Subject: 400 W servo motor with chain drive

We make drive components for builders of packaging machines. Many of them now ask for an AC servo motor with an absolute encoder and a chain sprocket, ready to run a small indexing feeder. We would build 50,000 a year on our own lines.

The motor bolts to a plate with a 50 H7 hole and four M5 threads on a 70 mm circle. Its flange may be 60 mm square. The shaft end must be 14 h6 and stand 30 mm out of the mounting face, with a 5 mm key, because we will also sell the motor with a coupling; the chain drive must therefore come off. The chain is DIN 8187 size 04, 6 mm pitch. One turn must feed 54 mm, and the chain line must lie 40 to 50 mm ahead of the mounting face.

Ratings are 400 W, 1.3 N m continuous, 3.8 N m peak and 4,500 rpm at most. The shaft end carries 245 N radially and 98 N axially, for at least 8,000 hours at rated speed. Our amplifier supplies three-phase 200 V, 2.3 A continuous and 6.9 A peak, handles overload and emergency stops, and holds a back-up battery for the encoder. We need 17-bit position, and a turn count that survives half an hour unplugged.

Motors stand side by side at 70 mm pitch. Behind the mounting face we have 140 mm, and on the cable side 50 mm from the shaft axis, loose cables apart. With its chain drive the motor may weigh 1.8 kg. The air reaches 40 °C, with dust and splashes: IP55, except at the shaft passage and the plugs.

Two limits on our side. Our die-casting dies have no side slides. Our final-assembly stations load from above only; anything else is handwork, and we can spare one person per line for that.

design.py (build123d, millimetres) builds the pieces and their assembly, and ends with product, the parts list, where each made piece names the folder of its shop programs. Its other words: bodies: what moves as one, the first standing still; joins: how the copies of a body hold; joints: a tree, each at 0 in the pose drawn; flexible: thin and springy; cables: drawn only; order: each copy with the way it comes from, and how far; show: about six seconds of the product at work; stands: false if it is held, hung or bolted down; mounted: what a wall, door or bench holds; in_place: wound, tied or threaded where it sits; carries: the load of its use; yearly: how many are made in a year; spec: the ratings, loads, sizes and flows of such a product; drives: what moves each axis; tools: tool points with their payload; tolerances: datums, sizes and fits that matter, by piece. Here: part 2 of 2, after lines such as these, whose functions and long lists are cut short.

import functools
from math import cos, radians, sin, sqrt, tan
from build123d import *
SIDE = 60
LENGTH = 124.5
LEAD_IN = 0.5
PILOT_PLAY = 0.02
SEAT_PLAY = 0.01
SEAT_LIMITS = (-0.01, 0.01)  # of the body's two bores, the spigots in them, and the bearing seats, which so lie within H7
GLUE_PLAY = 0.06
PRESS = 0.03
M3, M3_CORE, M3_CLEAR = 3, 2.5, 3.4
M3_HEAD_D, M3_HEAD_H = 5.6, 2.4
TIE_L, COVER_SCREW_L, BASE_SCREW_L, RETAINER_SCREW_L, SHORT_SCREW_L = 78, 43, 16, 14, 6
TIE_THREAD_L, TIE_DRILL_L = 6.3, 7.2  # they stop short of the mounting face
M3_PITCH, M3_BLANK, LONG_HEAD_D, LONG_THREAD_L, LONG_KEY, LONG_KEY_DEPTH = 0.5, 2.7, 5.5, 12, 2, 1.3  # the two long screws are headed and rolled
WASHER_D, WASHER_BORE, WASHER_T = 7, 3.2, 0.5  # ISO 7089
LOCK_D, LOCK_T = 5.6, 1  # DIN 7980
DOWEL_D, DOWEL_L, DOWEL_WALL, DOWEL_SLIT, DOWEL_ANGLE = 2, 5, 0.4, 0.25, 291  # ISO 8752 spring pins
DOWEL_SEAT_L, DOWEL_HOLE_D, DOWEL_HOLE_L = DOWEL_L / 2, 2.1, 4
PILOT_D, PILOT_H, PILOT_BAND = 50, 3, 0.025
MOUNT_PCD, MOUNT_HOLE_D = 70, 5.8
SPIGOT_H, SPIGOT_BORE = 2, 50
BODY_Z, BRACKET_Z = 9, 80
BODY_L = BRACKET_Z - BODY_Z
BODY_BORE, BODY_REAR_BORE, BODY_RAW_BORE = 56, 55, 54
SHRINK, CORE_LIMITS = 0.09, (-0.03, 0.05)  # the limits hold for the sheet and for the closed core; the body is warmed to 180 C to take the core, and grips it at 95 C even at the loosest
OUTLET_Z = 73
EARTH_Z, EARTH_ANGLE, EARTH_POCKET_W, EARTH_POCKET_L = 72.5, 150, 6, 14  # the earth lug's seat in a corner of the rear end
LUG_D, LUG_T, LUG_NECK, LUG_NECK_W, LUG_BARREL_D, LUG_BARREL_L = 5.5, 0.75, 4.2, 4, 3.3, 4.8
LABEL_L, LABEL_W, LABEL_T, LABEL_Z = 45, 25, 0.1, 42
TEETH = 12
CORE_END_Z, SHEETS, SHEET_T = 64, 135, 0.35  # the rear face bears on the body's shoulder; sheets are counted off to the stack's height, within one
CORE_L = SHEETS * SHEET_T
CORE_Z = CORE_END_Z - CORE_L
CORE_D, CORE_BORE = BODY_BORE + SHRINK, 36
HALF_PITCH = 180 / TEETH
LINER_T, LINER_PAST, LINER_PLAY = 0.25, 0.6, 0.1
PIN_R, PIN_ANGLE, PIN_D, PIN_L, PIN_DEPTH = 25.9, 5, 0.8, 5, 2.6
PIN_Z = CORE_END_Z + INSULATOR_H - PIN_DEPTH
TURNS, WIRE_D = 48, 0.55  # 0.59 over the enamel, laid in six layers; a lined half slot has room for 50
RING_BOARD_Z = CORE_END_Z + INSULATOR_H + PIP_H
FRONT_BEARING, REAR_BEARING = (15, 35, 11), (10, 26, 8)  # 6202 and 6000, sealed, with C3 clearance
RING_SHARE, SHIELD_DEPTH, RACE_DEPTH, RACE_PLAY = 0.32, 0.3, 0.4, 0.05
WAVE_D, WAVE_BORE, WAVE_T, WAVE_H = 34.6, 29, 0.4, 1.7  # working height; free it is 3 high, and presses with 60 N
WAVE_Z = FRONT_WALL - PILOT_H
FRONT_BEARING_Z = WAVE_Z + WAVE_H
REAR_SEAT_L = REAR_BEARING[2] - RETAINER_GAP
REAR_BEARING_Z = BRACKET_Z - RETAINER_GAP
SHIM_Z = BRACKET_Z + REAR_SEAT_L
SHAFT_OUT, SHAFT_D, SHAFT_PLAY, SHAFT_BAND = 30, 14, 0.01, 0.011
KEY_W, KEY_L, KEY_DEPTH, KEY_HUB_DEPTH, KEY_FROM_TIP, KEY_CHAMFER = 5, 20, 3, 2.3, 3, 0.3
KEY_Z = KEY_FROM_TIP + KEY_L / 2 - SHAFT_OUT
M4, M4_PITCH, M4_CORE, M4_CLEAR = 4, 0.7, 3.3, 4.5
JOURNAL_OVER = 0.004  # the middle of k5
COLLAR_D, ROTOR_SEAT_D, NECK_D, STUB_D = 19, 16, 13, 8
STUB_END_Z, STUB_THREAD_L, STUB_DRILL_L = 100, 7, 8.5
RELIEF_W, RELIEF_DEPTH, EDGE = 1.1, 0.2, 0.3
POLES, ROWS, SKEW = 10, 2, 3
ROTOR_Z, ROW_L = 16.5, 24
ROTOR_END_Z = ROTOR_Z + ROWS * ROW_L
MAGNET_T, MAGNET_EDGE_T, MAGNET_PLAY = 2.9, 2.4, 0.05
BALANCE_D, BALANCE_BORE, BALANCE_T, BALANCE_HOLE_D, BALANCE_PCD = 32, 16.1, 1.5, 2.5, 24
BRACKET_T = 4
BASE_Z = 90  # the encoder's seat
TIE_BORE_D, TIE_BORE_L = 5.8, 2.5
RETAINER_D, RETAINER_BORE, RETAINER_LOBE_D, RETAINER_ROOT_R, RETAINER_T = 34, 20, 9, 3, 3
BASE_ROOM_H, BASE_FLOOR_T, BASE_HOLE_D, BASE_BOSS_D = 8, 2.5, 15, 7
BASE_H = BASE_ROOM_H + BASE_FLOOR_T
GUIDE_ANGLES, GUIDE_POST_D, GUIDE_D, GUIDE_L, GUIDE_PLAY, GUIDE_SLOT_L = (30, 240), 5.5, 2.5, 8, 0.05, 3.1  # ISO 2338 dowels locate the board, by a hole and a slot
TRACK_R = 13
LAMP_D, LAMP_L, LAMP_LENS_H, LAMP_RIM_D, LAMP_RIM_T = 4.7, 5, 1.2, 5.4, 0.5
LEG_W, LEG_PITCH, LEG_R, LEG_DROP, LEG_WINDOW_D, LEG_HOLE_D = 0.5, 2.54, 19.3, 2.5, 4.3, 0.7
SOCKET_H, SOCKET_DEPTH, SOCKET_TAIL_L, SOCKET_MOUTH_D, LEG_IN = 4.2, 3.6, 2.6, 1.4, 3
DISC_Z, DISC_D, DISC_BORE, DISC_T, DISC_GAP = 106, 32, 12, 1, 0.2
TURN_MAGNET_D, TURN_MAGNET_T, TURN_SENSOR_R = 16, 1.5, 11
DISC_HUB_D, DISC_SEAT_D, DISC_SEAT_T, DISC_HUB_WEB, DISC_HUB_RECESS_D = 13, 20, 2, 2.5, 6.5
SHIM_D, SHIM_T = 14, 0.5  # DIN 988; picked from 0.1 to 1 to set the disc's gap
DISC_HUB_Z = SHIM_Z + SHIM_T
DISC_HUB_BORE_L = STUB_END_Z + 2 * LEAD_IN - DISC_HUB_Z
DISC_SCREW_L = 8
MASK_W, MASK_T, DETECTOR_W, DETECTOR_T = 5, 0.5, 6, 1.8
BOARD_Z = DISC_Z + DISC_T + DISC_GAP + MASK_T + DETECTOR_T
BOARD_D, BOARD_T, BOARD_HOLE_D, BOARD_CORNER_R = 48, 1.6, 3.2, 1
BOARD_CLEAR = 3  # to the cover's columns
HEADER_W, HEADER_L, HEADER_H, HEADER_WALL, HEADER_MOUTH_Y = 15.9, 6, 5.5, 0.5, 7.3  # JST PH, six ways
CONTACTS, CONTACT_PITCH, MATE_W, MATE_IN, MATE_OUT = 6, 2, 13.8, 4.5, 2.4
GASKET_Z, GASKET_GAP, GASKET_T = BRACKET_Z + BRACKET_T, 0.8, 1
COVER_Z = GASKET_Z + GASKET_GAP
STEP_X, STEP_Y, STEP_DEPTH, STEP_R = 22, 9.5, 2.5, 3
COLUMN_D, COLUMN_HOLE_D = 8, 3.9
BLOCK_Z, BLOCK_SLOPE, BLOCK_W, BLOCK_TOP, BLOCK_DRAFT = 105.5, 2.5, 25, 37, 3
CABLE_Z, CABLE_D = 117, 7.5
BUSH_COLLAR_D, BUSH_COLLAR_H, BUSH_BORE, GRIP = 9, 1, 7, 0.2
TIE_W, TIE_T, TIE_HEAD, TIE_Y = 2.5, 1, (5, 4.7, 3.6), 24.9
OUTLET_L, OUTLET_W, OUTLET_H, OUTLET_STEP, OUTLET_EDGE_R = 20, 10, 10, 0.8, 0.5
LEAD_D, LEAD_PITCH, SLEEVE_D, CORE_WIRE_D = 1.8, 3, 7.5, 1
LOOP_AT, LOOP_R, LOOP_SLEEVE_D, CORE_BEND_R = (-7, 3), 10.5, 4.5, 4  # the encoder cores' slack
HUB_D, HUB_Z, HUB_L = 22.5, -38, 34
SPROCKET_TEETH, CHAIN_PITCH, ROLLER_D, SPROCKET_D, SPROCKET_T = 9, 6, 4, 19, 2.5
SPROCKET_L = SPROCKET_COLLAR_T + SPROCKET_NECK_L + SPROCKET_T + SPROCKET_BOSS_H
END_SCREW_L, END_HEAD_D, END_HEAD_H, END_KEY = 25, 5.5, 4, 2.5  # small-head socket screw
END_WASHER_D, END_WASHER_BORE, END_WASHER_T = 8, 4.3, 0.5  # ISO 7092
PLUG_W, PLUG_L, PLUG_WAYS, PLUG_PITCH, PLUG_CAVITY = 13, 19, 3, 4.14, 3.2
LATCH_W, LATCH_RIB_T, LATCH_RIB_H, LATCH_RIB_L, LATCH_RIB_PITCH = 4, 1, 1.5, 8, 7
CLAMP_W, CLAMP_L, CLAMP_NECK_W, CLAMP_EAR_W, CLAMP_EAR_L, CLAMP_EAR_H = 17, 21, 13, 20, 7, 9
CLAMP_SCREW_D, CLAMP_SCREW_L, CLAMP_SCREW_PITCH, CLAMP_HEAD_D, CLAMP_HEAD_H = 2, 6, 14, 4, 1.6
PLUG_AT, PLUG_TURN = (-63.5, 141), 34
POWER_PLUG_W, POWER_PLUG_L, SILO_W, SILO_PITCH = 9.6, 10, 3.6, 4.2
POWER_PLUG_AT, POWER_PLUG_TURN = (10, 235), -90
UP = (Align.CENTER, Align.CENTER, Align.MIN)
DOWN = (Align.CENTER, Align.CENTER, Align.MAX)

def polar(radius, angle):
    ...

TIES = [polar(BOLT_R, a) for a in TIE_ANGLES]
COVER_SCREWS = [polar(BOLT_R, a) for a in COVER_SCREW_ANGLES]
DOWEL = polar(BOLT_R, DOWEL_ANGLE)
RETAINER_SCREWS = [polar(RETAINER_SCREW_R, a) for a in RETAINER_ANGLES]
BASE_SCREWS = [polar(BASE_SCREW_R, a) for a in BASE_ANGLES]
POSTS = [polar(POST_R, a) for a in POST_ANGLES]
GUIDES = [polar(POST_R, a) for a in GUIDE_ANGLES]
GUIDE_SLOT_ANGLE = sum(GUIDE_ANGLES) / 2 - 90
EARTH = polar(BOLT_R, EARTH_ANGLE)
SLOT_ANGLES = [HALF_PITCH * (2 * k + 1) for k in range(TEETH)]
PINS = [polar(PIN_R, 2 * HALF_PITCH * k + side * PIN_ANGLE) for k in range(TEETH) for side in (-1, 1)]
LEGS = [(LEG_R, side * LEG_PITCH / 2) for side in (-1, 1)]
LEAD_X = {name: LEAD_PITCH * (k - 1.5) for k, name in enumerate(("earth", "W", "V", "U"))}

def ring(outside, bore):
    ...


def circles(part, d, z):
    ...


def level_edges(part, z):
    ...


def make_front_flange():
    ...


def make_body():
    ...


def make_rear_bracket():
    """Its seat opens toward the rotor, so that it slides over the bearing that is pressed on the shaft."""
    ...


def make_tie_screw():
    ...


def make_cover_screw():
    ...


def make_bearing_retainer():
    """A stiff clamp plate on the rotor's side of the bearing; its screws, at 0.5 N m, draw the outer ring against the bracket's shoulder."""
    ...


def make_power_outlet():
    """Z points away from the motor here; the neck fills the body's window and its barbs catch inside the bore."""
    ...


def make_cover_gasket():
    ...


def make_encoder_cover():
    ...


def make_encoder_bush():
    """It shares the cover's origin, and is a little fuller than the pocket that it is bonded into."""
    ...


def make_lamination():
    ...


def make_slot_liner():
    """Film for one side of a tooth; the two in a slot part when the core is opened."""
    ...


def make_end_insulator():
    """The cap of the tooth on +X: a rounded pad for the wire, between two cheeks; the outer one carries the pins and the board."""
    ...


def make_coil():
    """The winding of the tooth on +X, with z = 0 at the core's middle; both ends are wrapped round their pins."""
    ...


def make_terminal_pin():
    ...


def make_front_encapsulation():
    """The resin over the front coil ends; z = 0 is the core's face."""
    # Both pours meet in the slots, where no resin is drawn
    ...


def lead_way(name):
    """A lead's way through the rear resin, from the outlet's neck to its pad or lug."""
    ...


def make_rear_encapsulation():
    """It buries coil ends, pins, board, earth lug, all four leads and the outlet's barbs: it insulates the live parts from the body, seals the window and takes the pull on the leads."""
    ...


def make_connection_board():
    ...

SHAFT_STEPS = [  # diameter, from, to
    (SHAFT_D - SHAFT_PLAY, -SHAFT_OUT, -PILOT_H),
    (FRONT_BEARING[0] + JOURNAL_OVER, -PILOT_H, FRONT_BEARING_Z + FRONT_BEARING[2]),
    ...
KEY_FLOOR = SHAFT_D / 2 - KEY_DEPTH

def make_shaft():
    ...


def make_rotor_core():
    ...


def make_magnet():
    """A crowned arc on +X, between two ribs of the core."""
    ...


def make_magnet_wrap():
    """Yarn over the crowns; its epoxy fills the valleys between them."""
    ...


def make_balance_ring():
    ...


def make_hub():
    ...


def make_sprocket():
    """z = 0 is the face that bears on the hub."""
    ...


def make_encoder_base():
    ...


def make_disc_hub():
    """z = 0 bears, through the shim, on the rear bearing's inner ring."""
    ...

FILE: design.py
def make_encoder_board():
    """It covers the whole disc, and keeps the cable's cores off it."""
    with BuildPart() as board:
        with BuildSketch() as outline:
            Circle(BOARD_D / 2)
            with Locations(*COVER_SCREWS):
                Circle(COLUMN_D / 2 + BOARD_CLEAR, mode=Mode.SUBTRACT)
            fillet(outline.vertices().filter_by(lambda v: abs(v.Y) > 1), BOARD_CORNER_R)
            with Locations(GUIDES[0]):
                Circle((GUIDE_D + GUIDE_PLAY) / 2, mode=Mode.SUBTRACT)
            with Locations(GUIDES[1]):
                SlotOverall(GUIDE_SLOT_L, GUIDE_D + GUIDE_PLAY, rotation=GUIDE_SLOT_ANGLE, mode=Mode.SUBTRACT)
            with Locations(*POSTS):
                Circle(BOARD_HOLE_D / 2, mode=Mode.SUBTRACT)
            with Locations(*LEGS):
                Circle(LEG_HOLE_D / 2, mode=Mode.SUBTRACT)
        extrude(amount=BOARD_T)
    return board.part


# Bought parts


def make_disc(outside, bore, thickness):
    """Washers, the shim, the turn magnet and the code disc."""
    with BuildPart() as disc:
        extrude(ring(outside, bore), amount=thickness)
    return disc.part


def make_plate(length, width, thickness):
    """The detector, its mask and the rating label."""
    with BuildPart() as plate:
        with BuildSketch():
            RectangleRounded(length, width, width / 20)
        extrude(amount=thickness)
    return plate.part


def make_lamp():
    """Its rim bears on z = 0; the legs are formed to pass round the disc, up into their socket."""
    reach, rise = LEG_R - TRACK_R, BOARD_Z - SOCKET_H + LEG_IN - BASE_Z - BASE_ROOM_H
    with BuildPart() as lamp:
        Cylinder(LAMP_RIM_D / 2, LAMP_RIM_T, align=DOWN)
        Cylinder(LAMP_D / 2, LAMP_L + LAMP_LENS_H, align=UP)
        fillet(circles(lamp, LAMP_D, LAMP_L + LAMP_LENS_H), LAMP_LENS_H)
        for _, y in LEGS:
            with BuildLine() as leg:
                FilletPolyline((0, y, -LAMP_RIM_T), (0, y, -LEG_DROP), (reach, y, -LEG_DROP), (reach, y, rise), radius=1)
            with BuildSketch(Plane.XY.offset(-LAMP_RIM_T)):
                with Locations((0, y)):
                    Circle(LEG_W / 2)
            sweep(path=leg.wire())
    return lamp.part


def make_lamp_spacer():
    """It holds the lamp's legs upright, and off the base."""
    with BuildPart() as spacer:
        Cylinder((LEG_WINDOW_D - GLUE_PLAY) / 2, BASE_FLOOR_T, align=UP)
        with GridLocations(0, LEG_PITCH, 1, 2):
            Hole((LEG_W + GLUE_PLAY) / 2)
    return spacer.part


def make_lamp_socket():
    """It hangs under the board from z = 0; its funnels lead the lamp's legs into spring contacts."""
    with BuildPart() as socket:
        Box(LEG_PITCH, 2 * LEG_PITCH, SOCKET_H, align=DOWN)
        with GridLocations(0, LEG_PITCH, 1, 2):
            Cylinder(LEG_W / 2, SOCKET_TAIL_L, align=UP)
            with Locations(Location((0, 0, -SOCKET_H), (180, 0, 0))):
                CounterSinkHole((LEG_W - PRESS) / 2, SOCKET_MOUTH_D / 2, SOCKET_DEPTH, 60)
    return socket.part


def make_guide_pin():
    with BuildPart() as pin:
        Cylinder(GUIDE_D / 2, GUIDE_L, align=UP)
        chamfer(pin.edges().filter_by(GeomType.CIRCLE), GUIDE_D / 10)
    return pin.part


def make_header():
    """Its mouth faces +Y from y = 0."""
    with BuildPart() as header:
        Box(HEADER_W, HEADER_L, HEADER_H, align=(Align.CENTER, Align.MAX, Align.MIN))
        with Locations((0, 0, HEADER_WALL)):
            Box(MATE_W, MATE_IN, HEADER_H - 2 * HEADER_WALL, align=(Align.CENTER, Align.MAX, Align.MIN), mode=Mode.SUBTRACT)
            Box(CONTACT_PITCH * 2, MATE_IN, HEADER_H, align=(Align.CENTER, Align.MAX, Align.MIN), mode=Mode.SUBTRACT)  # keyway
        with Locations((0, -HEADER_L)):
            with GridLocations(CONTACT_PITCH, 0, CONTACTS, 1):
                Box(LEAD_IN, 2 * CONTACT_PITCH, EDGE, align=UP)
    return header.part


def make_board_plug():
    height = HEADER_H - 2 * HEADER_WALL
    with BuildPart() as plug:
        with Locations((0, -MATE_IN, HEADER_WALL)):
            Box(MATE_W + PRESS, MATE_IN + MATE_OUT, height, align=(Align.CENTER, Align.MIN, Align.MIN))
            Box(CONTACT_PITCH * 2 - GRIP, MATE_IN, height + HEADER_WALL, align=(Align.CENTER, Align.MIN, Align.MIN))  # key
        with BuildSketch(Plane.XZ.offset(-MATE_OUT)):
            with Locations((0, HEADER_H / 2)):
                with GridLocations(CONTACT_PITCH, 0, CONTACTS, 1):
                    Rectangle(CORE_WIRE_D + EDGE, CONTACT_PITCH)
        extrude(amount=1, mode=Mode.SUBTRACT)
    return plug.part


def make_encoder_plug():
    """It lies on z = 0 with its mouth at x = 0 and its cable clamp toward +X."""
    end, middle = PLUG_L + CLAMP_L, PLUG_W / 2
    lying = (Align.MIN, Align.CENTER, Align.MIN)
    with BuildPart() as plug:
        with BuildSketch():
            Polygon((PLUG_L, -CLAMP_W / 2), (PLUG_L + CLAMP_EAR_L, -CLAMP_W / 2), (end - CLAMP_EAR_L, -CLAMP_NECK_W / 2), (end, -CLAMP_NECK_W / 2), (end, 0), (PLUG_L, 0), align=None)
            mirror(about=Plane.XZ)
        extrude(amount=PLUG_W + 1)
        fillet(plug.edges(), 1)
        Box(PLUG_L + 1, PLUG_W, PLUG_W, align=lying)
        with BuildSketch(Plane.XY.offset(middle - CLAMP_EAR_H / 2)):
            with Locations((end - CLAMP_EAR_L / 2, 0)):
                RectangleRounded(CLAMP_EAR_L, CLAMP_EAR_W, 1)
        extrude(amount=CLAMP_EAR_H)
        with BuildSketch(Plane.XY.offset(middle - LATCH_W / 2)):  # latch
            Polygon((2, -middle), (2, -middle - 1), (PLUG_L / 2, -middle - 2.5), (PLUG_L - 3, -middle - 2.5), (PLUG_L - 3, -middle - 1.5), (PLUG_L / 2, -middle - 1.5), (5, -middle), align=None)
        extrude(amount=LATCH_W)
        with Locations(*[(0, -middle, middle + side * LATCH_RIB_PITCH / 2) for side in (-1, 1)]):  # ribs that guard the latch
            Box(LATCH_RIB_L, LATCH_RIB_H, LATCH_RIB_T, align=(Align.MIN, Align.MAX, Align.CENTER))
        with Locations((0, 0, PLUG_W)):  # key rib
            Box(PLUG_L, 2, 1, align=lying)
        with BuildSketch(Plane.YZ):
            with Locations((0, middle)):
                with GridLocations(PLUG_PITCH, PLUG_PITCH, PLUG_WAYS, PLUG_WAYS):
                    Rectangle(PLUG_CAVITY, PLUG_CAVITY)
        extrude(amount=PLUG_L / 2, mode=Mode.SUBTRACT)
        with Locations(Plane.YZ.offset(end) * Pos(0, middle)):
            Hole(CABLE_D / 2, CLAMP_EAR_L)
        with Locations(*CLAMP_SCREWS):
            Hole(CLAMP_SCREW_D / 2, CLAMP_SCREW_L + 1)
            Cylinder(CLAMP_HEAD_D / 2 + EDGE, PLUG_W, align=UP, mode=Mode.SUBTRACT)
    return plug.part


CLAMP_SCREWS = [(PLUG_L + CLAMP_L - CLAMP_EAR_L / 2, side * CLAMP_SCREW_PITCH / 2, (PLUG_W + CLAMP_EAR_H) / 2) for side in (-1, 1)]
SILOS = [(y * SILO_PITCH / 2, POWER_PLUG_W / 2 + z * SILO_PITCH / 2) for y in (-1, 1) for z in (-1, 1)]


def make_power_plug():
    """It lies on z = 0; the leads enter at +X."""
    with BuildPart() as plug:
        Box(POWER_PLUG_L, POWER_PLUG_W, POWER_PLUG_W, align=(Align.MIN, Align.CENTER, Align.MIN))
        with BuildSketch(Plane.YZ):
            with Locations(*SILOS):
                RectangleRounded(SILO_W, SILO_W, LEAD_IN)
                Rectangle(SILO_W - 1, SILO_W - 1, mode=Mode.SUBTRACT)
        extrude(amount=-POWER_PLUG_L)
        with BuildSketch(Plane.YZ.offset(POWER_PLUG_L)):
            with Locations(*SILOS):
                Rectangle(SILO_W, SILO_W)
        extrude(amount=-SILO_W, mode=Mode.SUBTRACT)
        with Locations((SILO_W / 2, 0, POWER_PLUG_W)):  # latch
            Box(2, SILO_W, 2, align=UP)
            with Locations((0, 0, 2)):
                Box(POWER_PLUG_L + SILO_W, SILO_W, 1.2, align=UP)
    return plug.part


def make_cable_tie():
    """Closed round the cable, whose axis is Y."""
    radius = CABLE_D / 2
    with BuildPart() as tie:
        extrude(Plane.XZ * ring(CABLE_D + 2 * TIE_T, CABLE_D), amount=TIE_W / 2, both=True)
        with Locations((0, 0, -radius)):
            Box(*TIE_HEAD, align=DOWN)
    return tie.part


def make_lug():
    with BuildPart() as lug:
        with BuildSketch():
            Circle(LUG_D / 2)
            Rectangle(LUG_NECK + LEAD_IN, LUG_NECK_W, align=(Align.MIN, Align.CENTER))
            Circle(WASHER_BORE / 2, mode=Mode.SUBTRACT)
        extrude(amount=LUG_T)
        extrude(Plane.YZ.offset(LUG_NECK) * Pos(0, LUG_BARREL_D / 2) * ring(LUG_BARREL_D, LUG_BARREL_D - 2 * LUG_T), amount=LUG_BARREL_L)
    return lug.part


def make_inner_ring(bore, outside, width):
    shoulder = bore + RING_SHARE * (outside - bore)
    with BuildPart() as inner:
        extrude(ring(shoulder, bore), amount=width)
        chamfer(circles(inner, bore, 0) + circles(inner, bore, width), EDGE)
        with Locations((0, 0, width / 2)):  # raceway
            Torus(shoulder / 2 + width / 5 - RACE_DEPTH, width / 5, mode=Mode.SUBTRACT)
    return inner.part


def make_outer_ring(bore, outside, width):
    """With the balls and seals, which lie a little below its faces."""
    race = RING_SHARE * (outside - bore)
    with BuildPart() as outer:
        extrude(ring(outside, outside - race), amount=width)
        chamfer(circles(outer, outside, 0) + circles(outer, outside, width), EDGE)
        extrude(Pos(0, 0, SHIELD_DEPTH) * ring(outside - race, bore + race + 2 * RACE_PLAY), amount=width - 2 * SHIELD_DEPTH)
        with Locations((0, 0, width / 2)):  # the row of balls
            Torus((bore + race) / 2 + width / 5 - RACE_DEPTH, width / 5 - RACE_PLAY)
    return outer.part


def make_wave_washer():
    wave = (WAVE_H - WAVE_T) / 2
    rims = [Edge.make_spline([(*polar(d / 2, a), wave + wave * cos(radians(3 * a))) for a in range(0, 360, 10)], periodic=True) for d in (WAVE_BORE, WAVE_D)]
    with BuildPart() as washer:
        extrude(Face.make_surface_from_curves(*rims), amount=WAVE_T, dir=(0, 0, 1))
    return washer.part


def make_lock_washer():
    with BuildPart() as washer:
        extrude(ring(LOCK_D, LOCK_D - 2 * LOCK_T), amount=LOCK_T)
        with Locations(Location((LOCK_D / 2, 0, LOCK_T / 2), (30, 0, 0))):
            Box(LOCK_D / 2, GRIP, 4 * LOCK_T, mode=Mode.SUBTRACT)
    return washer.part


def make_key():
    with BuildPart() as key:
        with BuildSketch():
            SlotOverall(KEY_L, KEY_W)
        extrude(amount=KEY_W)
        chamfer(level_edges(key, 0) + level_edges(key, KEY_W), KEY_CHAMFER)
    return key.part


def make_dowel():
    with BuildPart() as dowel:
        Cylinder(DOWEL_D / 2, DOWEL_L, align=UP)
        chamfer(dowel.edges().filter_by(GeomType.CIRCLE), DOWEL_WALL / 2)
        Hole(DOWEL_D / 2 - DOWEL_WALL)
        Box(DOWEL_SLIT, DOWEL_D, DOWEL_L, align=(Align.CENTER, Align.MIN, Align.MIN), mode=Mode.SUBTRACT)
    return dowel.part


def make_pan_screw(length, d=M3, head_d=M3_HEAD_D, head_h=M3_HEAD_H):
    with BuildPart() as screw:
        Cylinder(head_d / 2, head_h, align=UP)
        fillet(circles(screw, head_d, head_h), head_h / 2)
        Cylinder(d / 2, length, align=DOWN)
        chamfer(circles(screw, d, -length), 0.12 * d)
        with BuildSketch(Plane.XY.offset(head_h)):
            Rectangle(d, d / 4)
            Rectangle(d / 4, d)
        extrude(amount=-head_h / 2, mode=Mode.SUBTRACT)
    return screw.part


def make_end_screw():
    with BuildPart() as screw:
        Cylinder(END_HEAD_D / 2, END_HEAD_H, align=UP)
        Cylinder(M4 / 2, END_SCREW_L, align=DOWN)
        chamfer(circles(screw, END_HEAD_D, END_HEAD_H) + circles(screw, M4, -END_SCREW_L), M4 / 10)
        with BuildSketch(Plane.XY.offset(END_HEAD_H)):
            RegularPolygon(END_KEY / 2, 6, major_radius=False)
        extrude(amount=-0.55 * END_HEAD_H, mode=Mode.SUBTRACT)
    return screw.part



MOTOR = Plane((0, 0, SIDE / 2), x_dir=(0, 1, 0), z_dir=(1, 0, 0)).location
FLIP = Rot(180, 0, 0)
TOP = Rot(-90, 0, 0)
ENCODER_PLUG = Location((*PLUG_AT, 0), PLUG_TURN)
POWER_PLUG = Location((*POWER_PLUG_AT, 0), POWER_PLUG_TURN)


def at(z, x=0, y=0, turn=0):
    return MOTOR * Location((x, y, z), turn)


LUG = at(EARTH_Z, *EARTH)
HEADER = at(BOARD_Z + BOARD_T, 0, HEADER_MOUTH_Y)
COVER_SCREW_Z = LENGTH - STEP_DEPTH

if __name__ == "__main__":
    lamination, liner, insulator, coil, pin = make_lamination(), make_slot_liner(), make_end_insulator(), make_coil(), make_terminal_pin()
    rotor_core, magnet, balance_ring, dowel = make_rotor_core(), make_magnet(), make_balance_ring(), make_dowel()
    tie_screw, cover_screw, base_screw, short_screw = make_tie_screw(), make_cover_screw(), make_pan_screw(BASE_SCREW_L), make_pan_screw(SHORT_SCREW_L)
    retainer_screw, guide_pin = make_pan_screw(RETAINER_SCREW_L), make_guide_pin()
    clamp_screw = make_pan_screw(CLAMP_SCREW_L, CLAMP_SCREW_D, CLAMP_HEAD_D, CLAMP_HEAD_H)
    washer, lock_washer = make_disc(WASHER_D, WASHER_BORE, WASHER_T), make_lock_washer()
    assembly = Compound(children=[
        at(0) * make_front_flange(),  # Front flange-1
        at(BODY_Z) * make_body(),  # Body-1
        at(BRACKET_Z) * make_rear_bracket(),  # Rear bracket-1
        *[at(z - DOWEL_L / 2, *DOWEL) * dowel for z in (BODY_Z, BRACKET_Z)],  # Spring pin
        *[at(GASKET_Z - TIE_BORE_L, x, y) * tie_screw for x, y in TIES],  # Tie screw
        *[at(CORE_Z + k * SHEET_T) * lamination for k in range(SHEETS)],  # Lamination
        *[place * liner for a in SLOT_ANGLES for place in (at(CORE_Z - LINER_PAST, turn=a), at(CORE_END_Z + LINER_PAST, turn=a) * FLIP)],  # Slot liner
        *[end * Rot(0, 0, 2 * HALF_PITCH * k) * insulator for end in (at(CORE_Z) * FLIP, at(CORE_END_Z)) for k in range(TEETH)],  # End insulator
        *[at(PIN_Z, x, y) * pin for x, y in PINS],  # Terminal pin
        *[at(CORE_Z + CORE_L / 2, turn=2 * HALF_PITCH * k) * coil for k in range(TEETH)],  # Coil
        at(CORE_Z) * FLIP * make_front_encapsulation(),  # Front encapsulation-1
        at(0) * make_rear_encapsulation(),  # Rear encapsulation-1
        at(RING_BOARD_Z) * make_connection_board(),  # Connection board-1
        at(OUTLET_Z, 0, SIDE / 2) * TOP * make_power_outlet(),  # Power outlet-1
        LUG * make_lug(),  # Earth lug-1
        LUG * Pos(0, 0, LUG_T) * lock_washer,  # Lock washer-1
        LUG * Pos(0, 0, LUG_T + LOCK_T) * short_screw,  # Earth screw-1
        at(0) * make_shaft(),  # Shaft-1
        *[at(ROTOR_Z + row * ROW_L, turn=row * SKEW) * rotor_core for row in range(ROWS)],  # Rotor core
        *[at(ROTOR_Z + row * ROW_L + MAGNET_PLAY, turn=row * SKEW + 360 / POLES * k) * magnet for row in range(ROWS) for k in range(POLES)],  # Magnet
        at(ROTOR_Z + MAGNET_PLAY) * make_magnet_wrap(),  # Magnet wrap-1
        *[at(z) * balance_ring for z in (ROTOR_Z - BALANCE_T, ROTOR_END_Z)],  # Balance ring
        at(WAVE_Z) * make_wave_washer(),  # Wave washer-1
        at(FRONT_BEARING_Z) * make_inner_ring(*FRONT_BEARING),  # Front bearing inner ring-1
        at(FRONT_BEARING_Z) * make_outer_ring(*FRONT_BEARING),  # Front bearing outer ring-1
        at(REAR_BEARING_Z) * make_inner_ring(*REAR_BEARING),  # Rear bearing inner ring-1
        at(REAR_BEARING_Z) * make_outer_ring(*REAR_BEARING),  # Rear bearing outer ring-1
        at(REAR_BEARING_Z - RETAINER_T) * make_bearing_retainer(),  # Bearing retainer-1
        *[at(BASE_Z, x, y) * retainer_screw for x, y in RETAINER_SCREWS],  # Retainer screw
        at(BASE_Z) * make_encoder_base(),  # Encoder base-1
        *[at(BASE_Z + BASE_H, x, y) * base_screw for x, y in BASE_SCREWS],  # Base screw
        at(BASE_Z + BASE_ROOM_H, TRACK_R) * make_lamp(),  # Encoder lamp-1
        at(BASE_Z + BASE_ROOM_H, LEG_R) * make_lamp_spacer(),  # Lamp spacer-1
        *[at(BOARD_Z - GUIDE_L / 2, x, y) * guide_pin for x, y in GUIDES],  # Guide pin
        at(SHIM_Z) * make_disc(SHIM_D, STUB_D, SHIM_T),  # Shim-1
        at(DISC_HUB_Z) * make_disc_hub(),  # Disc hub-1
        at(DISC_Z) * make_disc(DISC_D, DISC_BORE, DISC_T),  # Code disc-1
        at(DISC_Z + DISC_T) * make_disc(TURN_MAGNET_D, DISC_BORE, TURN_MAGNET_T),  # Turn magnet-1
        at(DISC_HUB_Z + DISC_HUB_BORE_L + DISC_HUB_WEB) * make_pan_screw(DISC_SCREW_L),  # Disc screw-1
        at(DISC_Z + DISC_T + DISC_GAP, TRACK_R) * make_plate(MASK_W, MASK_W, MASK_T),  # Mask-1
        at(BOARD_Z - DETECTOR_T, TRACK_R) * make_plate(DETECTOR_W, DETECTOR_W, DETECTOR_T),  # Detector-1
        at(BOARD_Z) * make_encoder_board(),  # Encoder board-1
        at(BOARD_Z, LEG_R) * make_lamp_socket(),  # Lamp socket-1
        *[at(BOARD_Z + BOARD_T, x, y) * short_screw for x, y in POSTS],  # Board screw
        HEADER * make_header(),  # Header-1
        HEADER * make_board_plug(),  # Board plug-1
        at(GASKET_Z - (GASKET_T - GASKET_GAP) / 2) * make_cover_gasket(),  # Cover gasket-1
        at(COVER_Z) * make_encoder_cover(),  # Encoder cover-1
        at(COVER_Z) * make_encoder_bush(),  # Encoder bush-1
        at(CABLE_Z, 0, TIE_Y) * Rot(0, -90, 0) * make_cable_tie(),  # Cable tie-1
        *[at(COVER_SCREW_Z, x, y) * washer for x, y in COVER_SCREWS],  # Cover washer
        *[at(COVER_SCREW_Z + WASHER_T, x, y) * lock_washer for x, y in COVER_SCREWS],  # Lock washer
        *[at(COVER_SCREW_Z + WASHER_T + LOCK_T, x, y) * cover_screw for x, y in COVER_SCREWS],  # Cover screw
        at(LABEL_Z, SIDE / 2) * Rot(0, 90, 0) * make_plate(LABEL_L, LABEL_W, LABEL_T),  # Rating label-1
        at(KEY_Z, 0, KEY_FLOOR) * TOP * Rot(0, 0, 90) * make_key(),  # Key-1
        at(HUB_Z, turn=90) * make_hub(),  # Hub-1
        at(HUB_Z, turn=90) * make_sprocket(),  # Sprocket-1
        at(HUB_Z - SPROCKET_L) * FLIP * make_disc(END_WASHER_D, END_WASHER_BORE, END_WASHER_T),  # End washer-1
        at(HUB_Z - SPROCKET_L - END_WASHER_T) * FLIP * make_end_screw(),  # End screw-1
        ENCODER_PLUG * make_encoder_plug(),  # Encoder plug-1
        *[ENCODER_PLUG * Pos(spot) * clamp_screw for spot in CLAMP_SCREWS],  # Clamp screw
        POWER_PLUG * make_power_plug(),  # Power plug-1
    ])


def copies(name, last, first=1):
    return [f"{name}-{k}" for k in range(first, last + 1)]


def spot(place, *point):
    return (place * Pos(*point)).position


def heading(place, *way):
    return spot(place, *way) - place.position


def cable(d, finish, points, first=None, last=None, fixed=()):
    """A cable through points on the housing; it runs smoothly where no direction is fixed."""
    points = [Vector(p) for p in points]
    runs = [(b - a).normalized() for a, b in zip(points, points[1:])]
    ways = [Vector(first) if first else runs[0], *(a + b for a, b in zip(runs, runs[1:])), Vector(last) if last else runs[-1]]
    for k, way in dict(fixed).items():
        ways[k] = Vector(way)
    return {"d": d, "finish": finish, "through": [["housing", list(p), list(w.normalized())] for p, w in zip(points, ways)]}


UPWARD, REARWARD, FORWARD = (0, 0, 1), (1, 0, 0), (-1, 0, 0)
SLEEVE_WAY = [(69.5, 14, 105), (63.5, 30, 109), (56, 49, 109), (45, 80, 100), (26, 135, 55), (13, 175, 14), (10, 205, POWER_PLUG_W / 2)]
ENCODER_WAY = [(114.5, 7, 87), (111, 26, 95), (110, 64, 97), (103, 115, 80), (68, 168, 36), (15, 185, 10)]
LEAD_FINISH = {"U": "red plastic", "V": "white plastic", "W": "black plastic", "earth": "#7cc040 plastic"}
LEAD_BUNDLE = {"U": (-1.6, 0.6, 0), "V": (0, 1.6, -1), "W": (1.6, 0.6, 0), "earth": (0, -1.2, 1)}  # each lead's place in the sleeve
CORE_FINISH = ("red", "black", "orange", "blue", "white", "green")


def power_lead(name, silo):
    """From the connection board, or the earth lug, through resin, outlet and sleeve to the plug."""
    # A phase lead ends on its pad; the bare end that is soldered into the hole is not drawn
    way, shares = lead_way(name), [1 - k / 8 for k in range(9)]
    crimp = [spot(LUG, LUG_NECK + 1, 0, LUG_BARREL_D / 2)] if name == "earth" else []
    fixed = {len(crimp) + k: -heading(MOTOR, *(way % t)) for k, t in enumerate(shares)}
    inside = crimp + [spot(MOTOR, *(way @ t)) for t in shares]
    mouth = spot(MOTOR, LEAD_X[name], SIDE / 2 + OUTLET_H + OUTLET_STEP, OUTLET_Z)
    sleeve = [Vector(p) + Vector(LEAD_BUNDLE[name]) for p in SLEEVE_WAY]
    end = spot(POWER_PLUG, POWER_PLUG_L - SILO_W, *silo)
    return cable(LEAD_D, LEAD_FINISH[name], [*inside, mouth, *sleeve, end], last=heading(POWER_PLUG, -1, 0, 0), fixed={**fixed, len(inside): UPWARD})


CORE_LEVEL = BOARD_Z + BOARD_T + HEADER_H / 2
LOOP_WAY = ((150, 3), (210, 5), (285, 5.5), (360, 5.5))  # angle, and height over the plug's cores
LOOP_HEADINGS = [heading(MOTOR, *polar(1, angle + 90), 0) for angle, _ in LOOP_WAY]


def loop(out=0, rise=0):
    return [Vector(*LOOP_AT, CORE_LEVEL + height + rise) + Vector(polar(LOOP_R + out, angle)) for angle, height in LOOP_WAY]


def encoder_core(k):
    """From the board plug into the cable's jacket, by one sleeved loop of slack that lets the cover come off before the plug is drawn."""
    contact = CONTACT_PITCH * (k - (CONTACTS - 1) / 2)
    out, rise = polar(CORE_WIRE_D + EDGE, 360 / CONTACTS * (k // 2 + k % 2) * (-1) ** k + 180)
    plug = [(contact, HEADER_MOUTH_Y + y, CORE_LEVEL) for y in (MATE_OUT - 1, MATE_OUT + 1)]
    turn = (contact - CORE_BEND_R, HEADER_MOUTH_Y + MATE_OUT + 1 + CORE_BEND_R + k * CORE_WIRE_D, CORE_LEVEL)
    jacket = (out, JACKET_END_Y, CABLE_Z + rise)
    return cable(CORE_WIRE_D, f"{CORE_FINISH[k]} plastic", [spot(MOTOR, *p) for p in (*plug, turn, *loop(out, rise), jacket)], UPWARD, UPWARD, {1: UPWARD, 2: heading(MOTOR, -1, 0, 0), **dict(enumerate(LOOP_HEADINGS, 3))})


JACKET_END_Y = TIE_Y - TIE_W
PLUG_REAR = PLUG_L + CLAMP_L
encoder_cable = cable(
    CABLE_D, "#262626 rubber",
    [spot(MOTOR, 0, JACKET_END_Y, CABLE_Z), spot(MOTOR, 0, BLOCK_TOP + BUSH_COLLAR_H, CABLE_Z), *ENCODER_WAY, spot(ENCODER_PLUG, PLUG_REAR, 0, PLUG_W / 2), spot(ENCODER_PLUG, PLUG_REAR - CLAMP_EAR_L, 0, PLUG_W / 2)],
    fixed={1: UPWARD, len(ENCODER_WAY) + 2: heading(ENCODER_PLUG, -1, 0, 0)})


def made(folder, material, finish):
    return {"folder": folder, "material": material, "finish": finish}


def bought(name, material, finish, grams):
    return {"bought": name, "material": material, "finish": finish, "grams": grams}


def thread(d, pitch, start, end, male=False):
    return {"male": male, "d": d, "pitch": pitch, "from": list(start), "to": list(end)}


def put(names, way, travel):
    return {"put": [names] if isinstance(names, str) else names, "from": list(way), "travel": travel}


LAMINATIONS, LINERS, COILS, TERMINAL_PINS = copies("Lamination", SHEETS), copies("Slot liner", 2 * TEETH), copies("Coil", TEETH), copies("Terminal pin", 2 * TEETH)
FRONT_CAPS, REAR_CAPS = copies("End insulator", TEETH), copies("End insulator", 2 * TEETH, TEETH + 1)
MAGNETS = copies("Magnet", ROWS * POLES)
FRONT_RINGS, REAR_RINGS = ([f"{end} bearing {side} ring-1" for side in ("inner", "outer")] for end in ("Front", "Rear"))
LOCKED = [(["End screw-1", "Disc screw-1"], "Shaft-1"), (copies("Tie screw", 4), "Front flange-1"),
          (copies("Retainer screw", 3), "Bearing retainer-1"), (copies("Base screw", 3) + copies("Cover screw", 4), "Rear bracket-1"), (copies("Board screw", 3), "Encoder base-1")]
RADIAL_LOAD, THRUST_LOAD = 245, 98  # N
RATED_TORQUE, PEAK_TORQUE, TOP_RPM = 1.3, 3.8, 4500  # N m
PEAK_PULL = round(2000 * PEAK_TORQUE * sin(radians(180 / SPROCKET_TEETH)) / CHAIN_PITCH)  # N, in the chain, for short peaks

product = {
    "name": "AC servo motor, 400 W, with sprocket hub",
    "yearly": 50000,

    "pieces": {
        "Front flange": {**made("front_flange", "aluminium A380", "aluminium"), "threads": [thread(M3, M3_PITCH, (x, y, BODY_Z), (x, y, BODY_Z - TIE_THREAD_L)) for x, y in TIES]},
        "Body": made("body", "aluminium 6063-T6", "#4c4c4a paint"),
        "Rear bracket": {**made("rear_bracket", "aluminium A380", "#17191c paint"), "threads": [thread(M3, M3_PITCH, (x, y, BRACKET_T + GASKET_GAP), (x, y, 0)) for x, y in COVER_SCREWS]},
        "Lamination": made("lamination", "electrical steel M270-35A", "steel"),
        "Slot liner": made("slot_liner", "PET", "white plastic"),
        "End insulator": made("end_insulator", "PBT-GF30 V0", "#e6dfc8 plastic"),
        "Connection board": made("connection_board", "FR4", "green"),
        "Power outlet": made("power_outlet", "rubber NBR", "#1a1b1d rubber"),
        "Shaft": made("shaft", "steel C45", "bright steel"),
        "Rotor core": made("rotor_core", "sintered steel", "steel"),
        "Balance ring": made("balance_ring", "brass C260", "brass"),
        "Bearing retainer": made("bearing_retainer", "structural steel S355", "zinc steel"),
        "Encoder base": made("encoder_base", "aluminium A380", "aluminium"),
        "Disc hub": made("disc_hub", "aluminium 6061-T6", "aluminium"),
        "Encoder board": made("encoder_board", "FR4", "green"),
        "Cover gasket": made("cover_gasket", "rubber NBR", "black rubber"),
        "Encoder cover": made("encoder_cover", "PBT-GF30 V0", "#1b1f25 plastic"),
        "Encoder bush": made("encoder_bush", "rubber NBR", "#1b1f25 rubber"),
        **{f"{name} screw": {**made(f"{name.lower()}_screw", "bolt steel 23MnB4", "zinc steel"), "threads": [thread(M3, M3_PITCH, (0, 0, LONG_THREAD_L - length), (0, 0, -length), True)]}
           for name, length in (("Tie", TIE_L), ("Cover", COVER_SCREW_L))},
        "Hub": made("hub", "steel C45", "blackened steel"),
        "Sprocket": made("sprocket", "sintered steel", "bright steel"),
        "Coil": bought(f"enamelled copper winding wire {WIRE_D} mm, class F, {TURNS} turns, motor coil 200 V 2.3 A", "copper", "copper", 12.2),
        "Terminal pin": bought(f"coil terminal pin {PIN_D} x {PIN_L}, tinned brass", "brass", "tin", 0.02),
        "Front encapsulation": bought("filled epoxy potting resin, class F", "epoxy resin", "#3a3530 plastic", 7),
        "Rear encapsulation": bought("filled epoxy potting resin, class F, rear pour", "epoxy resin", "#3a3530 plastic", 18),
        "Magnet": bought("sintered NdFeB arc magnet N45SH, 9.4 x 2.9 x 24, nickel plated", "NdFeB", "nickel", 4.3),
        "Magnet wrap": bought("glass yarn banding with epoxy, 0.2 thick", "glass fibre", "#d9cf9a plastic", 4),
        # Both bearings are ordered with C3 clearance, part of which the journals' fit and the warm rotor take up.
        "Front bearing inner ring": {"bought": "BEARING 6202"},
        "Front bearing outer ring": {"bought": "BEARING 6202"},
        "Rear bearing inner ring": {"bought": "BEARING 6000"},
        "Rear bearing outer ring": {"bought": "BEARING 6000"},
        "Wave washer": {**bought("wave spring washer for bearing 6202, 34.6 x 29 x 0.4, 60 N", "spring steel", "bright steel", 0.88), "flexible": True},
        "Key": bought("parallel key DIN6885 A 5 x 5 x 20, steel C45", "steel C45", "bright steel", 3.7),
        "Spring pin": bought(f"slotted spring pin ISO 8752 {DOWEL_D} x {DOWEL_L}", "spring steel", "blackened steel", 0.07),
        "Shim": bought(f"shim ring {STUB_D} x {SHIM_D} x {SHIM_T}, steel, DIN 988", "steel", "bright steel", 0.4),
        "Base screw": {"bought": f"ISO7045 M3x{BASE_SCREW_L}"},
        "Disc screw": {"bought": f"ISO7045 M3x{DISC_SCREW_L}"},
        "Retainer screw": {"bought": f"ISO7045 M3x{RETAINER_SCREW_L}"},
        **{f"{name} screw": {"bought": f"ISO7045 M3x{SHORT_SCREW_L}"} for name in ("Board", "Earth")},
        "Guide pin": {"bought": f"ISO2338 {GUIDE_D}x{GUIDE_L}"},
        "Clamp screw": {"bought": f"ISO7045 M2x{CLAMP_SCREW_L}", "finish": "zinc steel"},
        "End screw": {**bought(f"small-head socket cap screw M4 x {END_SCREW_L}, class 10.9", "zinc steel", "zinc steel", 2.8), "threads": [thread(M4, M4_PITCH, (0, 0, 0), (0, 0, -END_SCREW_L), True)]},
        "End washer": bought("small plain washer ISO 7092 M4, 4.3 x 8 x 0.5", "zinc steel", "zinc steel", 0.14),
        "Cover washer": {"bought": "ISO7089 M3"},
        "Lock washer": bought("spring lock washer M3, DIN 7980, square section, 3.1 x 5.6 x 1", "zinc steel", "zinc steel", 0.1),
        "Earth lug": bought("bare crimp ring terminal M3, 0.5-1.5 mm2", "copper, tinned", "tin", 0.42),
        "Code disc": bought("glass code disc 32 x 12 x 1, chrome tracks, 17 bit absolute", "glass", "clear", 1.7),
        "Mask": bought("glass encoder mask 5 x 5 x 0.5, chrome slits", "glass", "clear", 0.03),
        "Detector": bought("photodiode array encoder sensor, QFN 6 x 6, 3.3 V 10 mA", "epoxy", "black plastic", 0.12),
        "Encoder lamp": bought("infrared LED 850 nm with collimating lens, TO-46, 1.5 V 20 mA", "steel", "nickel", 0.35),
        "Lamp spacer": bought("nylon LED spacer 4.2 x 2.5, two holes at 2.54", "PA66", "natural white nylon", 0.04),
        "Lamp socket": bought("turned-pin socket strip 1 x 2, 2.54 pitch, 4.2 high, for round leads of 0.4 to 0.56, 1 A", "PCT", "black plastic", 0.15),
        "Turn magnet": bought(f"ring magnet {TURN_MAGNET_D} x {DISC_BORE} x {TURN_MAGNET_T}, magnetised across, neodymium N35SH", "NdFeB", "nickel", 1),
        "Header": bought("JST PH header S6B-PH-SM4-TB, 6 ways, 2 A", "PA9T", "#eee8d5 plastic", 0.5),
        "Board plug": bought("JST PH plug PHR-6, 6 ways, 2 A", "PA66", "white plastic", 0.3),
        "Cable tie": {**bought("cable tie 2.5 x 100, nylon, 80 N", "pa66", "natural white nylon", 0.15), "flexible": True},
        "Encoder plug": {**bought("9-way latching plug with cable clamp, Mini-Universal MATE-N-LOK, 5 V signal", "PA66", "#151617 plastic", 9),
                         "threads": [thread(CLAMP_SCREW_D, 0.4, (x, y, z), (x, y, z - CLAMP_SCREW_L - 1)) for x, y, z in CLAMP_SCREWS]},
        "Power plug": bought("4-way latching power plug, Mini-Fit Jr 5557-04R, 600 V 9 A", "PA66", "white plastic", 2),
        "Rating label": bought("self-adhesive polyester rating label 45 x 25", "PET", "#c8c8c8 plastic", 0.15),
    },
    "tolerances": {
        "Shaft": {"features": [
            {"at": [0, -SHAFT_STEPS[0][0] / 2, KEY_Z], "size": [SHAFT_PLAY - SHAFT_BAND, SHAFT_PLAY]},
            {"at": [0, SHAFT_STEPS[-1][0] / 2, (SHIM_Z + STUB_END_Z) / 2], "size": "js5"},
            *[{"at": [0, (bore + JOURNAL_OVER) / 2, z + width / 2], "size": "js5"} for (bore, _, width), z in ((FRONT_BEARING, FRONT_BEARING_Z), (REAR_BEARING, REAR_BEARING_Z))]]},
        "Front flange": {"features": [
            {"at": [0, (PILOT_D - SEAT_PLAY) / 2, -PILOT_H / 2], "size": [SEAT_PLAY - PILOT_BAND, SEAT_PLAY]},
            {"at": [0, (FRONT_BEARING[1] + SEAT_PLAY) / 2, FRONT_BEARING_Z + FRONT_BEARING[2] / 2], "size": SEAT_LIMITS},
            {"at": [0, (BODY_BORE - PILOT_PLAY) / 2, BODY_Z + SPIGOT_H / 2], "size": SEAT_LIMITS}]},
        "Rear bracket": {"datums": [[0, SIDE / 2 - 1, 0], [0, (BODY_REAR_BORE - PILOT_PLAY) / 2, -SPIGOT_H / 2], [*DOWEL, DOWEL_SEAT_L / 2]], "features": [
            {"at": [0, (REAR_BEARING[1] + SEAT_PLAY) / 2, REAR_SEAT_L / 2], "size": SEAT_LIMITS},
            {"at": [0, (BODY_REAR_BORE - PILOT_PLAY) / 2, -SPIGOT_H / 2], "size": SEAT_LIMITS}]},
        "Body": {"datums": [[0, SIDE / 2 - 1, BODY_L], [0, BODY_BORE / 2, BODY_L / 2], [*DOWEL, DOWEL_HOLE_L / 2]], "features": [
            {"at": [0, BODY_BORE / 2, BODY_L / 2], "size": SEAT_LIMITS},
            {"at": [0, BODY_REAR_BORE / 2, BODY_L - SPIGOT_H / 2], "size": SEAT_LIMITS}]},
        "Lamination": {"features": [{"at": [0, CORE_D / 2, SHEET_T / 2], "size": CORE_LIMITS}]},
        "Disc hub": {"features": [{"at": [0, STUB_D / 2, DISC_HUB_BORE_L / 2], "size": "H6"}]},
    },
    "bodies": {
        "housing": ["Front flange-1"],
        "rotor": ["Shaft-1", *copies("Rotor core", ROWS), *MAGNETS, "Magnet wrap-1", *copies("Balance ring", 2), FRONT_RINGS[0], REAR_RINGS[0],
                  "Shim-1", "Disc hub-1", "Code disc-1", "Turn magnet-1", "Disc screw-1", "Key-1", "Hub-1", "Sprocket-1", "End washer-1", "End screw-1"],
    },
    "joins": [
        *[[a, b, "glue"] for a, b in zip(LAMINATIONS, LAMINATIONS[1:])],  # bonding varnish, cured under pressure
        *[[name, "Body-1", "press"] for name in LAMINATIONS],  # shrunk in
        *[[name, LAMINATIONS[0], "glue"] for name in FRONT_CAPS], *[[name, LAMINATIONS[-1], "glue"] for name in REAR_CAPS],
        *[[name, REAR_CAPS[k // 2], "glue"] for k, name in enumerate(TERMINAL_PINS)],
        *[[name, "Connection board-1", "solder"] for name in TERMINAL_PINS],
        *[[COILS[k // 2], name, "solder"] for k, name in enumerate(TERMINAL_PINS)],
        *[[name, cap, "linked"] for name, cap in zip(COILS, REAR_CAPS)],
        *[["Front encapsulation-1", name, "glue"] for name in (*FRONT_CAPS, "Body-1")], *[["Rear encapsulation-1", name, "glue"] for name in (*REAR_CAPS, "Body-1", "Power outlet-1")],
        ["Power outlet-1", "Body-1", "snap"],
        ["Spring pin-1", "Front flange-1", "press"], ["Spring pin-2", "Rear bracket-1", "press"],
        *[[name, "Shaft-1", "press"] for name in (*copies("Rotor core", ROWS), FRONT_RINGS[0], REAR_RINGS[0])],
        ["Balance ring-1", "Rotor core-1", "glue"], ["Balance ring-2", "Rotor core-2", "glue"],
        *[[name, f"Rotor core-{k // POLES + 1}", "glue"] for k, name in enumerate(MAGNETS)],
        *[["Magnet wrap-1", name, "glue"] for name in MAGNETS],
        *[[name, "Encoder base-1", "glue"] for name in ("Encoder lamp-1", "Lamp spacer-1")], *[[name, "Encoder base-1", "press"] for name in copies("Guide pin", 2)],
        ["Code disc-1", "Disc hub-1", "glue"], ["Turn magnet-1", "Code disc-1", "glue"], ["Mask-1", "Detector-1", "glue"],
        *[[f"{name}-1", "Encoder board-1", "solder"] for name in ("Detector", "Header", "Lamp socket")],
        ["Encoder lamp-1", "Lamp socket-1", "press"],  # plugged in; the board lifts off again
        ["Board plug-1", "Header-1", "press"],  # its friction lock is two small ramps
        ["Encoder bush-1", "Encoder cover-1", "glue"],  # adhesive sealant
        ["Rating label-1", "Body-1", "glue"],
        *[[screw, piece, "glue"] for screws, piece in LOCKED for screw in screws],  # medium thread locker, which also seals the cover screws' through holes
    ],
    "joints": [{"name": "shaft", "type": "hinge", "on": "housing", "moves": "rotor", "at": list(spot(MOTOR, 0, 0, 0)), "axis": list(REARWARD)}],
    # With hot magnets the winding gives 1.38 N m at 2.3 A and 4.0 N m at 6.9 A, and needs about 175 V at 4500 rpm.
    # A phase has 1.63 ohm cold. At its rating the motor loses 44 W (copper 33, iron 9, bearings 2): on a 250 x 250 plate, in air of 40 C, frame and encoder reach about 80 C and the winding 95 C.
    "drives": [{"joint": "shaft", "by": [LAMINATIONS[SHEETS // 4], MAGNETS[0]], "rated": RATED_TORQUE, "peak": PEAK_TORQUE, "speed": TOP_RPM * 6, "brake": False}],
    "tools": [{"on": "Shaft-1", "at": list(spot(MOTOR, 0, 0, -SHAFT_OUT / 2)), "payload_kg": round(RADIAL_LOAD / 9.81)}],
    # Supply: the amplifier, in a cabinet of its own, has the mains fuse, and does the overload trip, the emergency stop and the dynamic braking.
    #   Motor: 3 x 200 V, 2.3 A rated, 6.9 A peak; power plug, leads U, V, W (AWG 19), connection board, four coils in series a phase, in star.
    #   Earth: power plug, green-yellow lead, lug on its own screw in the body, all under the resin; bare joint faces and the tie screws bond flange and bracket.
    #   Encoder: 5 V, 0.1 A; encoder plug, shielded cable, board plug, board, lamp and detector; position goes back on one RS-485 pair.
    #   Turn count: the amplifier's 3.6 V battery, 15 uA, by the same cable; it feeds only the sleeping controller and two magnetic latches, and a capacitor bridges an hour unplugged.
    "cables": [
        *[power_lead(name, silo) for name, silo in zip(LEAD_X, SILOS)],
        cable(SLEEVE_D, "#181818 plastic", SLEEVE_WAY),
        encoder_cable,
        cable(LOOP_SLEEVE_D, "#181818 plastic", [spot(MOTOR, *p) for p in loop()], fixed=enumerate(LOOP_HEADINGS)),  # a sleeve keeps the slack in one stiff loop, behind the board
        *[encoder_core(k) for k in range(CONTACTS)],
    ],
    "order": [
        {"group": "stator", "steps": [
            {"put": [LAMINATIONS[0]]},
            *[put(name, REARWARD, 5) for name in LAMINATIONS[1:]],
            *[put(LINERS[side::2], REARWARD, 55) for side in (0, 1)],
            put(FRONT_CAPS, FORWARD, 10),
            put(REAR_CAPS, REARWARD, 10),
            put(TERMINAL_PINS, REARWARD, 10),
            {"put": COILS, "in_place": "wound"},  # with the core opened straight; it is then closed and welded
            put("Connection board-1", REARWARD, 10),
        ]},
        {"group": "frame", "steps": [
            {"put": ["Body-1"]},
            put("@stator", FORWARD, 70),  # into the warm body, up to its shoulder
            put("Power outlet-1", UPWARD, 10),  # with its four leads; the phases are then soldered to the board
            put("Earth lug-1", REARWARD, 15),
            put("Lock washer-1", REARWARD, 15),
            put("Earth screw-1", REARWARD, 20),
            {"put": ["Front encapsulation-1", "Rear encapsulation-1"], "in_place": "poured"},  # under vacuum, round a mandrel, with the body's channels plugged
        ]},
        {"group": "bracket", "steps": [{"put": ["Rear bracket-1"]}, put("Spring pin-2", FORWARD, 10)]},
        {"group": "rotor", "steps": [
            {"put": ["Shaft-1"]},
            *[put(name, REARWARD, 90) for name in ("Balance ring-1", "Rotor core-1", "Rotor core-2", "Balance ring-2")],
            *[put(name, heading(MOTOR, *polar(1, k // POLES * SKEW + 360 / POLES * k), 0), 10) for k, name in enumerate(MAGNETS)],
            {"put": ["Magnet wrap-1"], "in_place": "wound"},
            put(FRONT_RINGS, FORWARD, 45),
            put("Bearing retainer-1", REARWARD, 30),
            put(REAR_RINGS, REARWARD, 25),
            put("@bracket", REARWARD, 30),  # on the bench, where a gripper holds the retainer under its holes
            put(copies("Retainer screw", 3), REARWARD, 25),
        ]},
        {"group": "base", "steps": [{"put": ["Encoder base-1"]}, put(copies("Guide pin", 2), REARWARD, 10), put("Lamp spacer-1", REARWARD, 15), put("Encoder lamp-1", FORWARD, 25)]},
        {"group": "disc", "steps": [{"put": ["Disc hub-1"]}, put("Code disc-1", REARWARD, 5), put("Turn magnet-1", REARWARD, 5)]},  # the disc is centred under a microscope, on a true spindle
        {"group": "board", "steps": [
            {"put": ["Encoder board-1"]},
            put("Header-1", REARWARD, 5),
            put(["Detector-1", "Lamp socket-1"], FORWARD, 8),
            put("Mask-1", FORWARD, 5),  # aligned and cemented in a jig that holds the board by its dowel holes
        ]},
        {"group": "cover", "steps": [{"put": ["Encoder cover-1"]}, put("Encoder bush-1", REARWARD, 20), {"put": ["Cable tie-1"], "in_place": "tied"}]},
        {"group": "hub", "steps": [{"put": ["Hub-1"]}, put("Sprocket-1", FORWARD, 12)]},
        {"put": ["Front flange-1"]},
        put("Spring pin-1", REARWARD, 10),
        put("@frame", REARWARD, 10),  # sealant on the joint face and spigot
        put("Wave washer-1", REARWARD, 85),
        put("@rotor", REARWARD, 115),  # held by its bracket, and by a guide on the shaft's end; sealant on the joint face and spigot
        put(copies("Tie screw", 4), REARWARD, 95),
        put("@base", REARWARD, 15),
        put(copies("Base screw", 3), REARWARD, 30),
        put("Shim-1", REARWARD, 25),  # picked by gauging from the bearing to the posts
        put("@disc", REARWARD, 25),
        put("Disc screw-1", REARWARD, 20),
        put("@board", REARWARD, 10),  # the dowels enter before the lamp's legs
        put(copies("Board screw", 3), REARWARD, 15),
        put("Cover gasket-1", REARWARD, 40),
        put("Board plug-1", UPWARD, 30),
        put("@cover", REARWARD, 40),
        put(copies("Cover washer", 4), REARWARD, 10),
        put(copies("Lock washer", 5, 2), REARWARD, 10),
        put(copies("Cover screw", 4), REARWARD, 50),
        put("Rating label-1", (0, 1, 0), 10),
        put("Key-1", UPWARD, 30),
        put("@hub", FORWARD, 30),
        put("End washer-1", FORWARD, 10),
        put("End screw-1", FORWARD, 30),  # 3 N m
        put(["Encoder plug-1", "Power plug-1"], UPWARD, 20),
        put(copies("Clamp screw", 2), UPWARD, 15),
    ],
    "show": [
        *[{"move": {"shaft": angle}, "seconds": 0.6} for angle in (90, 180, 270, 360)],
        {"move": {"shaft": 1440}, "seconds": 2, "steady": True},
        {"move": {"shaft": 0}, "seconds": 2},
    ],
    "carries": [{"on": ["Hub-1"], "newtons": PEAK_PULL}],
    "stands": False,  # at work it is bolted to a machine by its flange
    "mounted": ["Front flange-1"],
    "spec": {
        "grams": 1450 + 90,
        "volts": 200, "watts": 400, "ip": 55,
        "mates": [["Front flange-1", f"PCD {MOUNT_PCD}"]],
        "loads": [{"joint": "shaft", "newton_metres": PEAK_TORQUE}, {"on": "Shaft-1", "newtons": THRUST_LOAD, "way": list(REARWARD)}],
    },
}
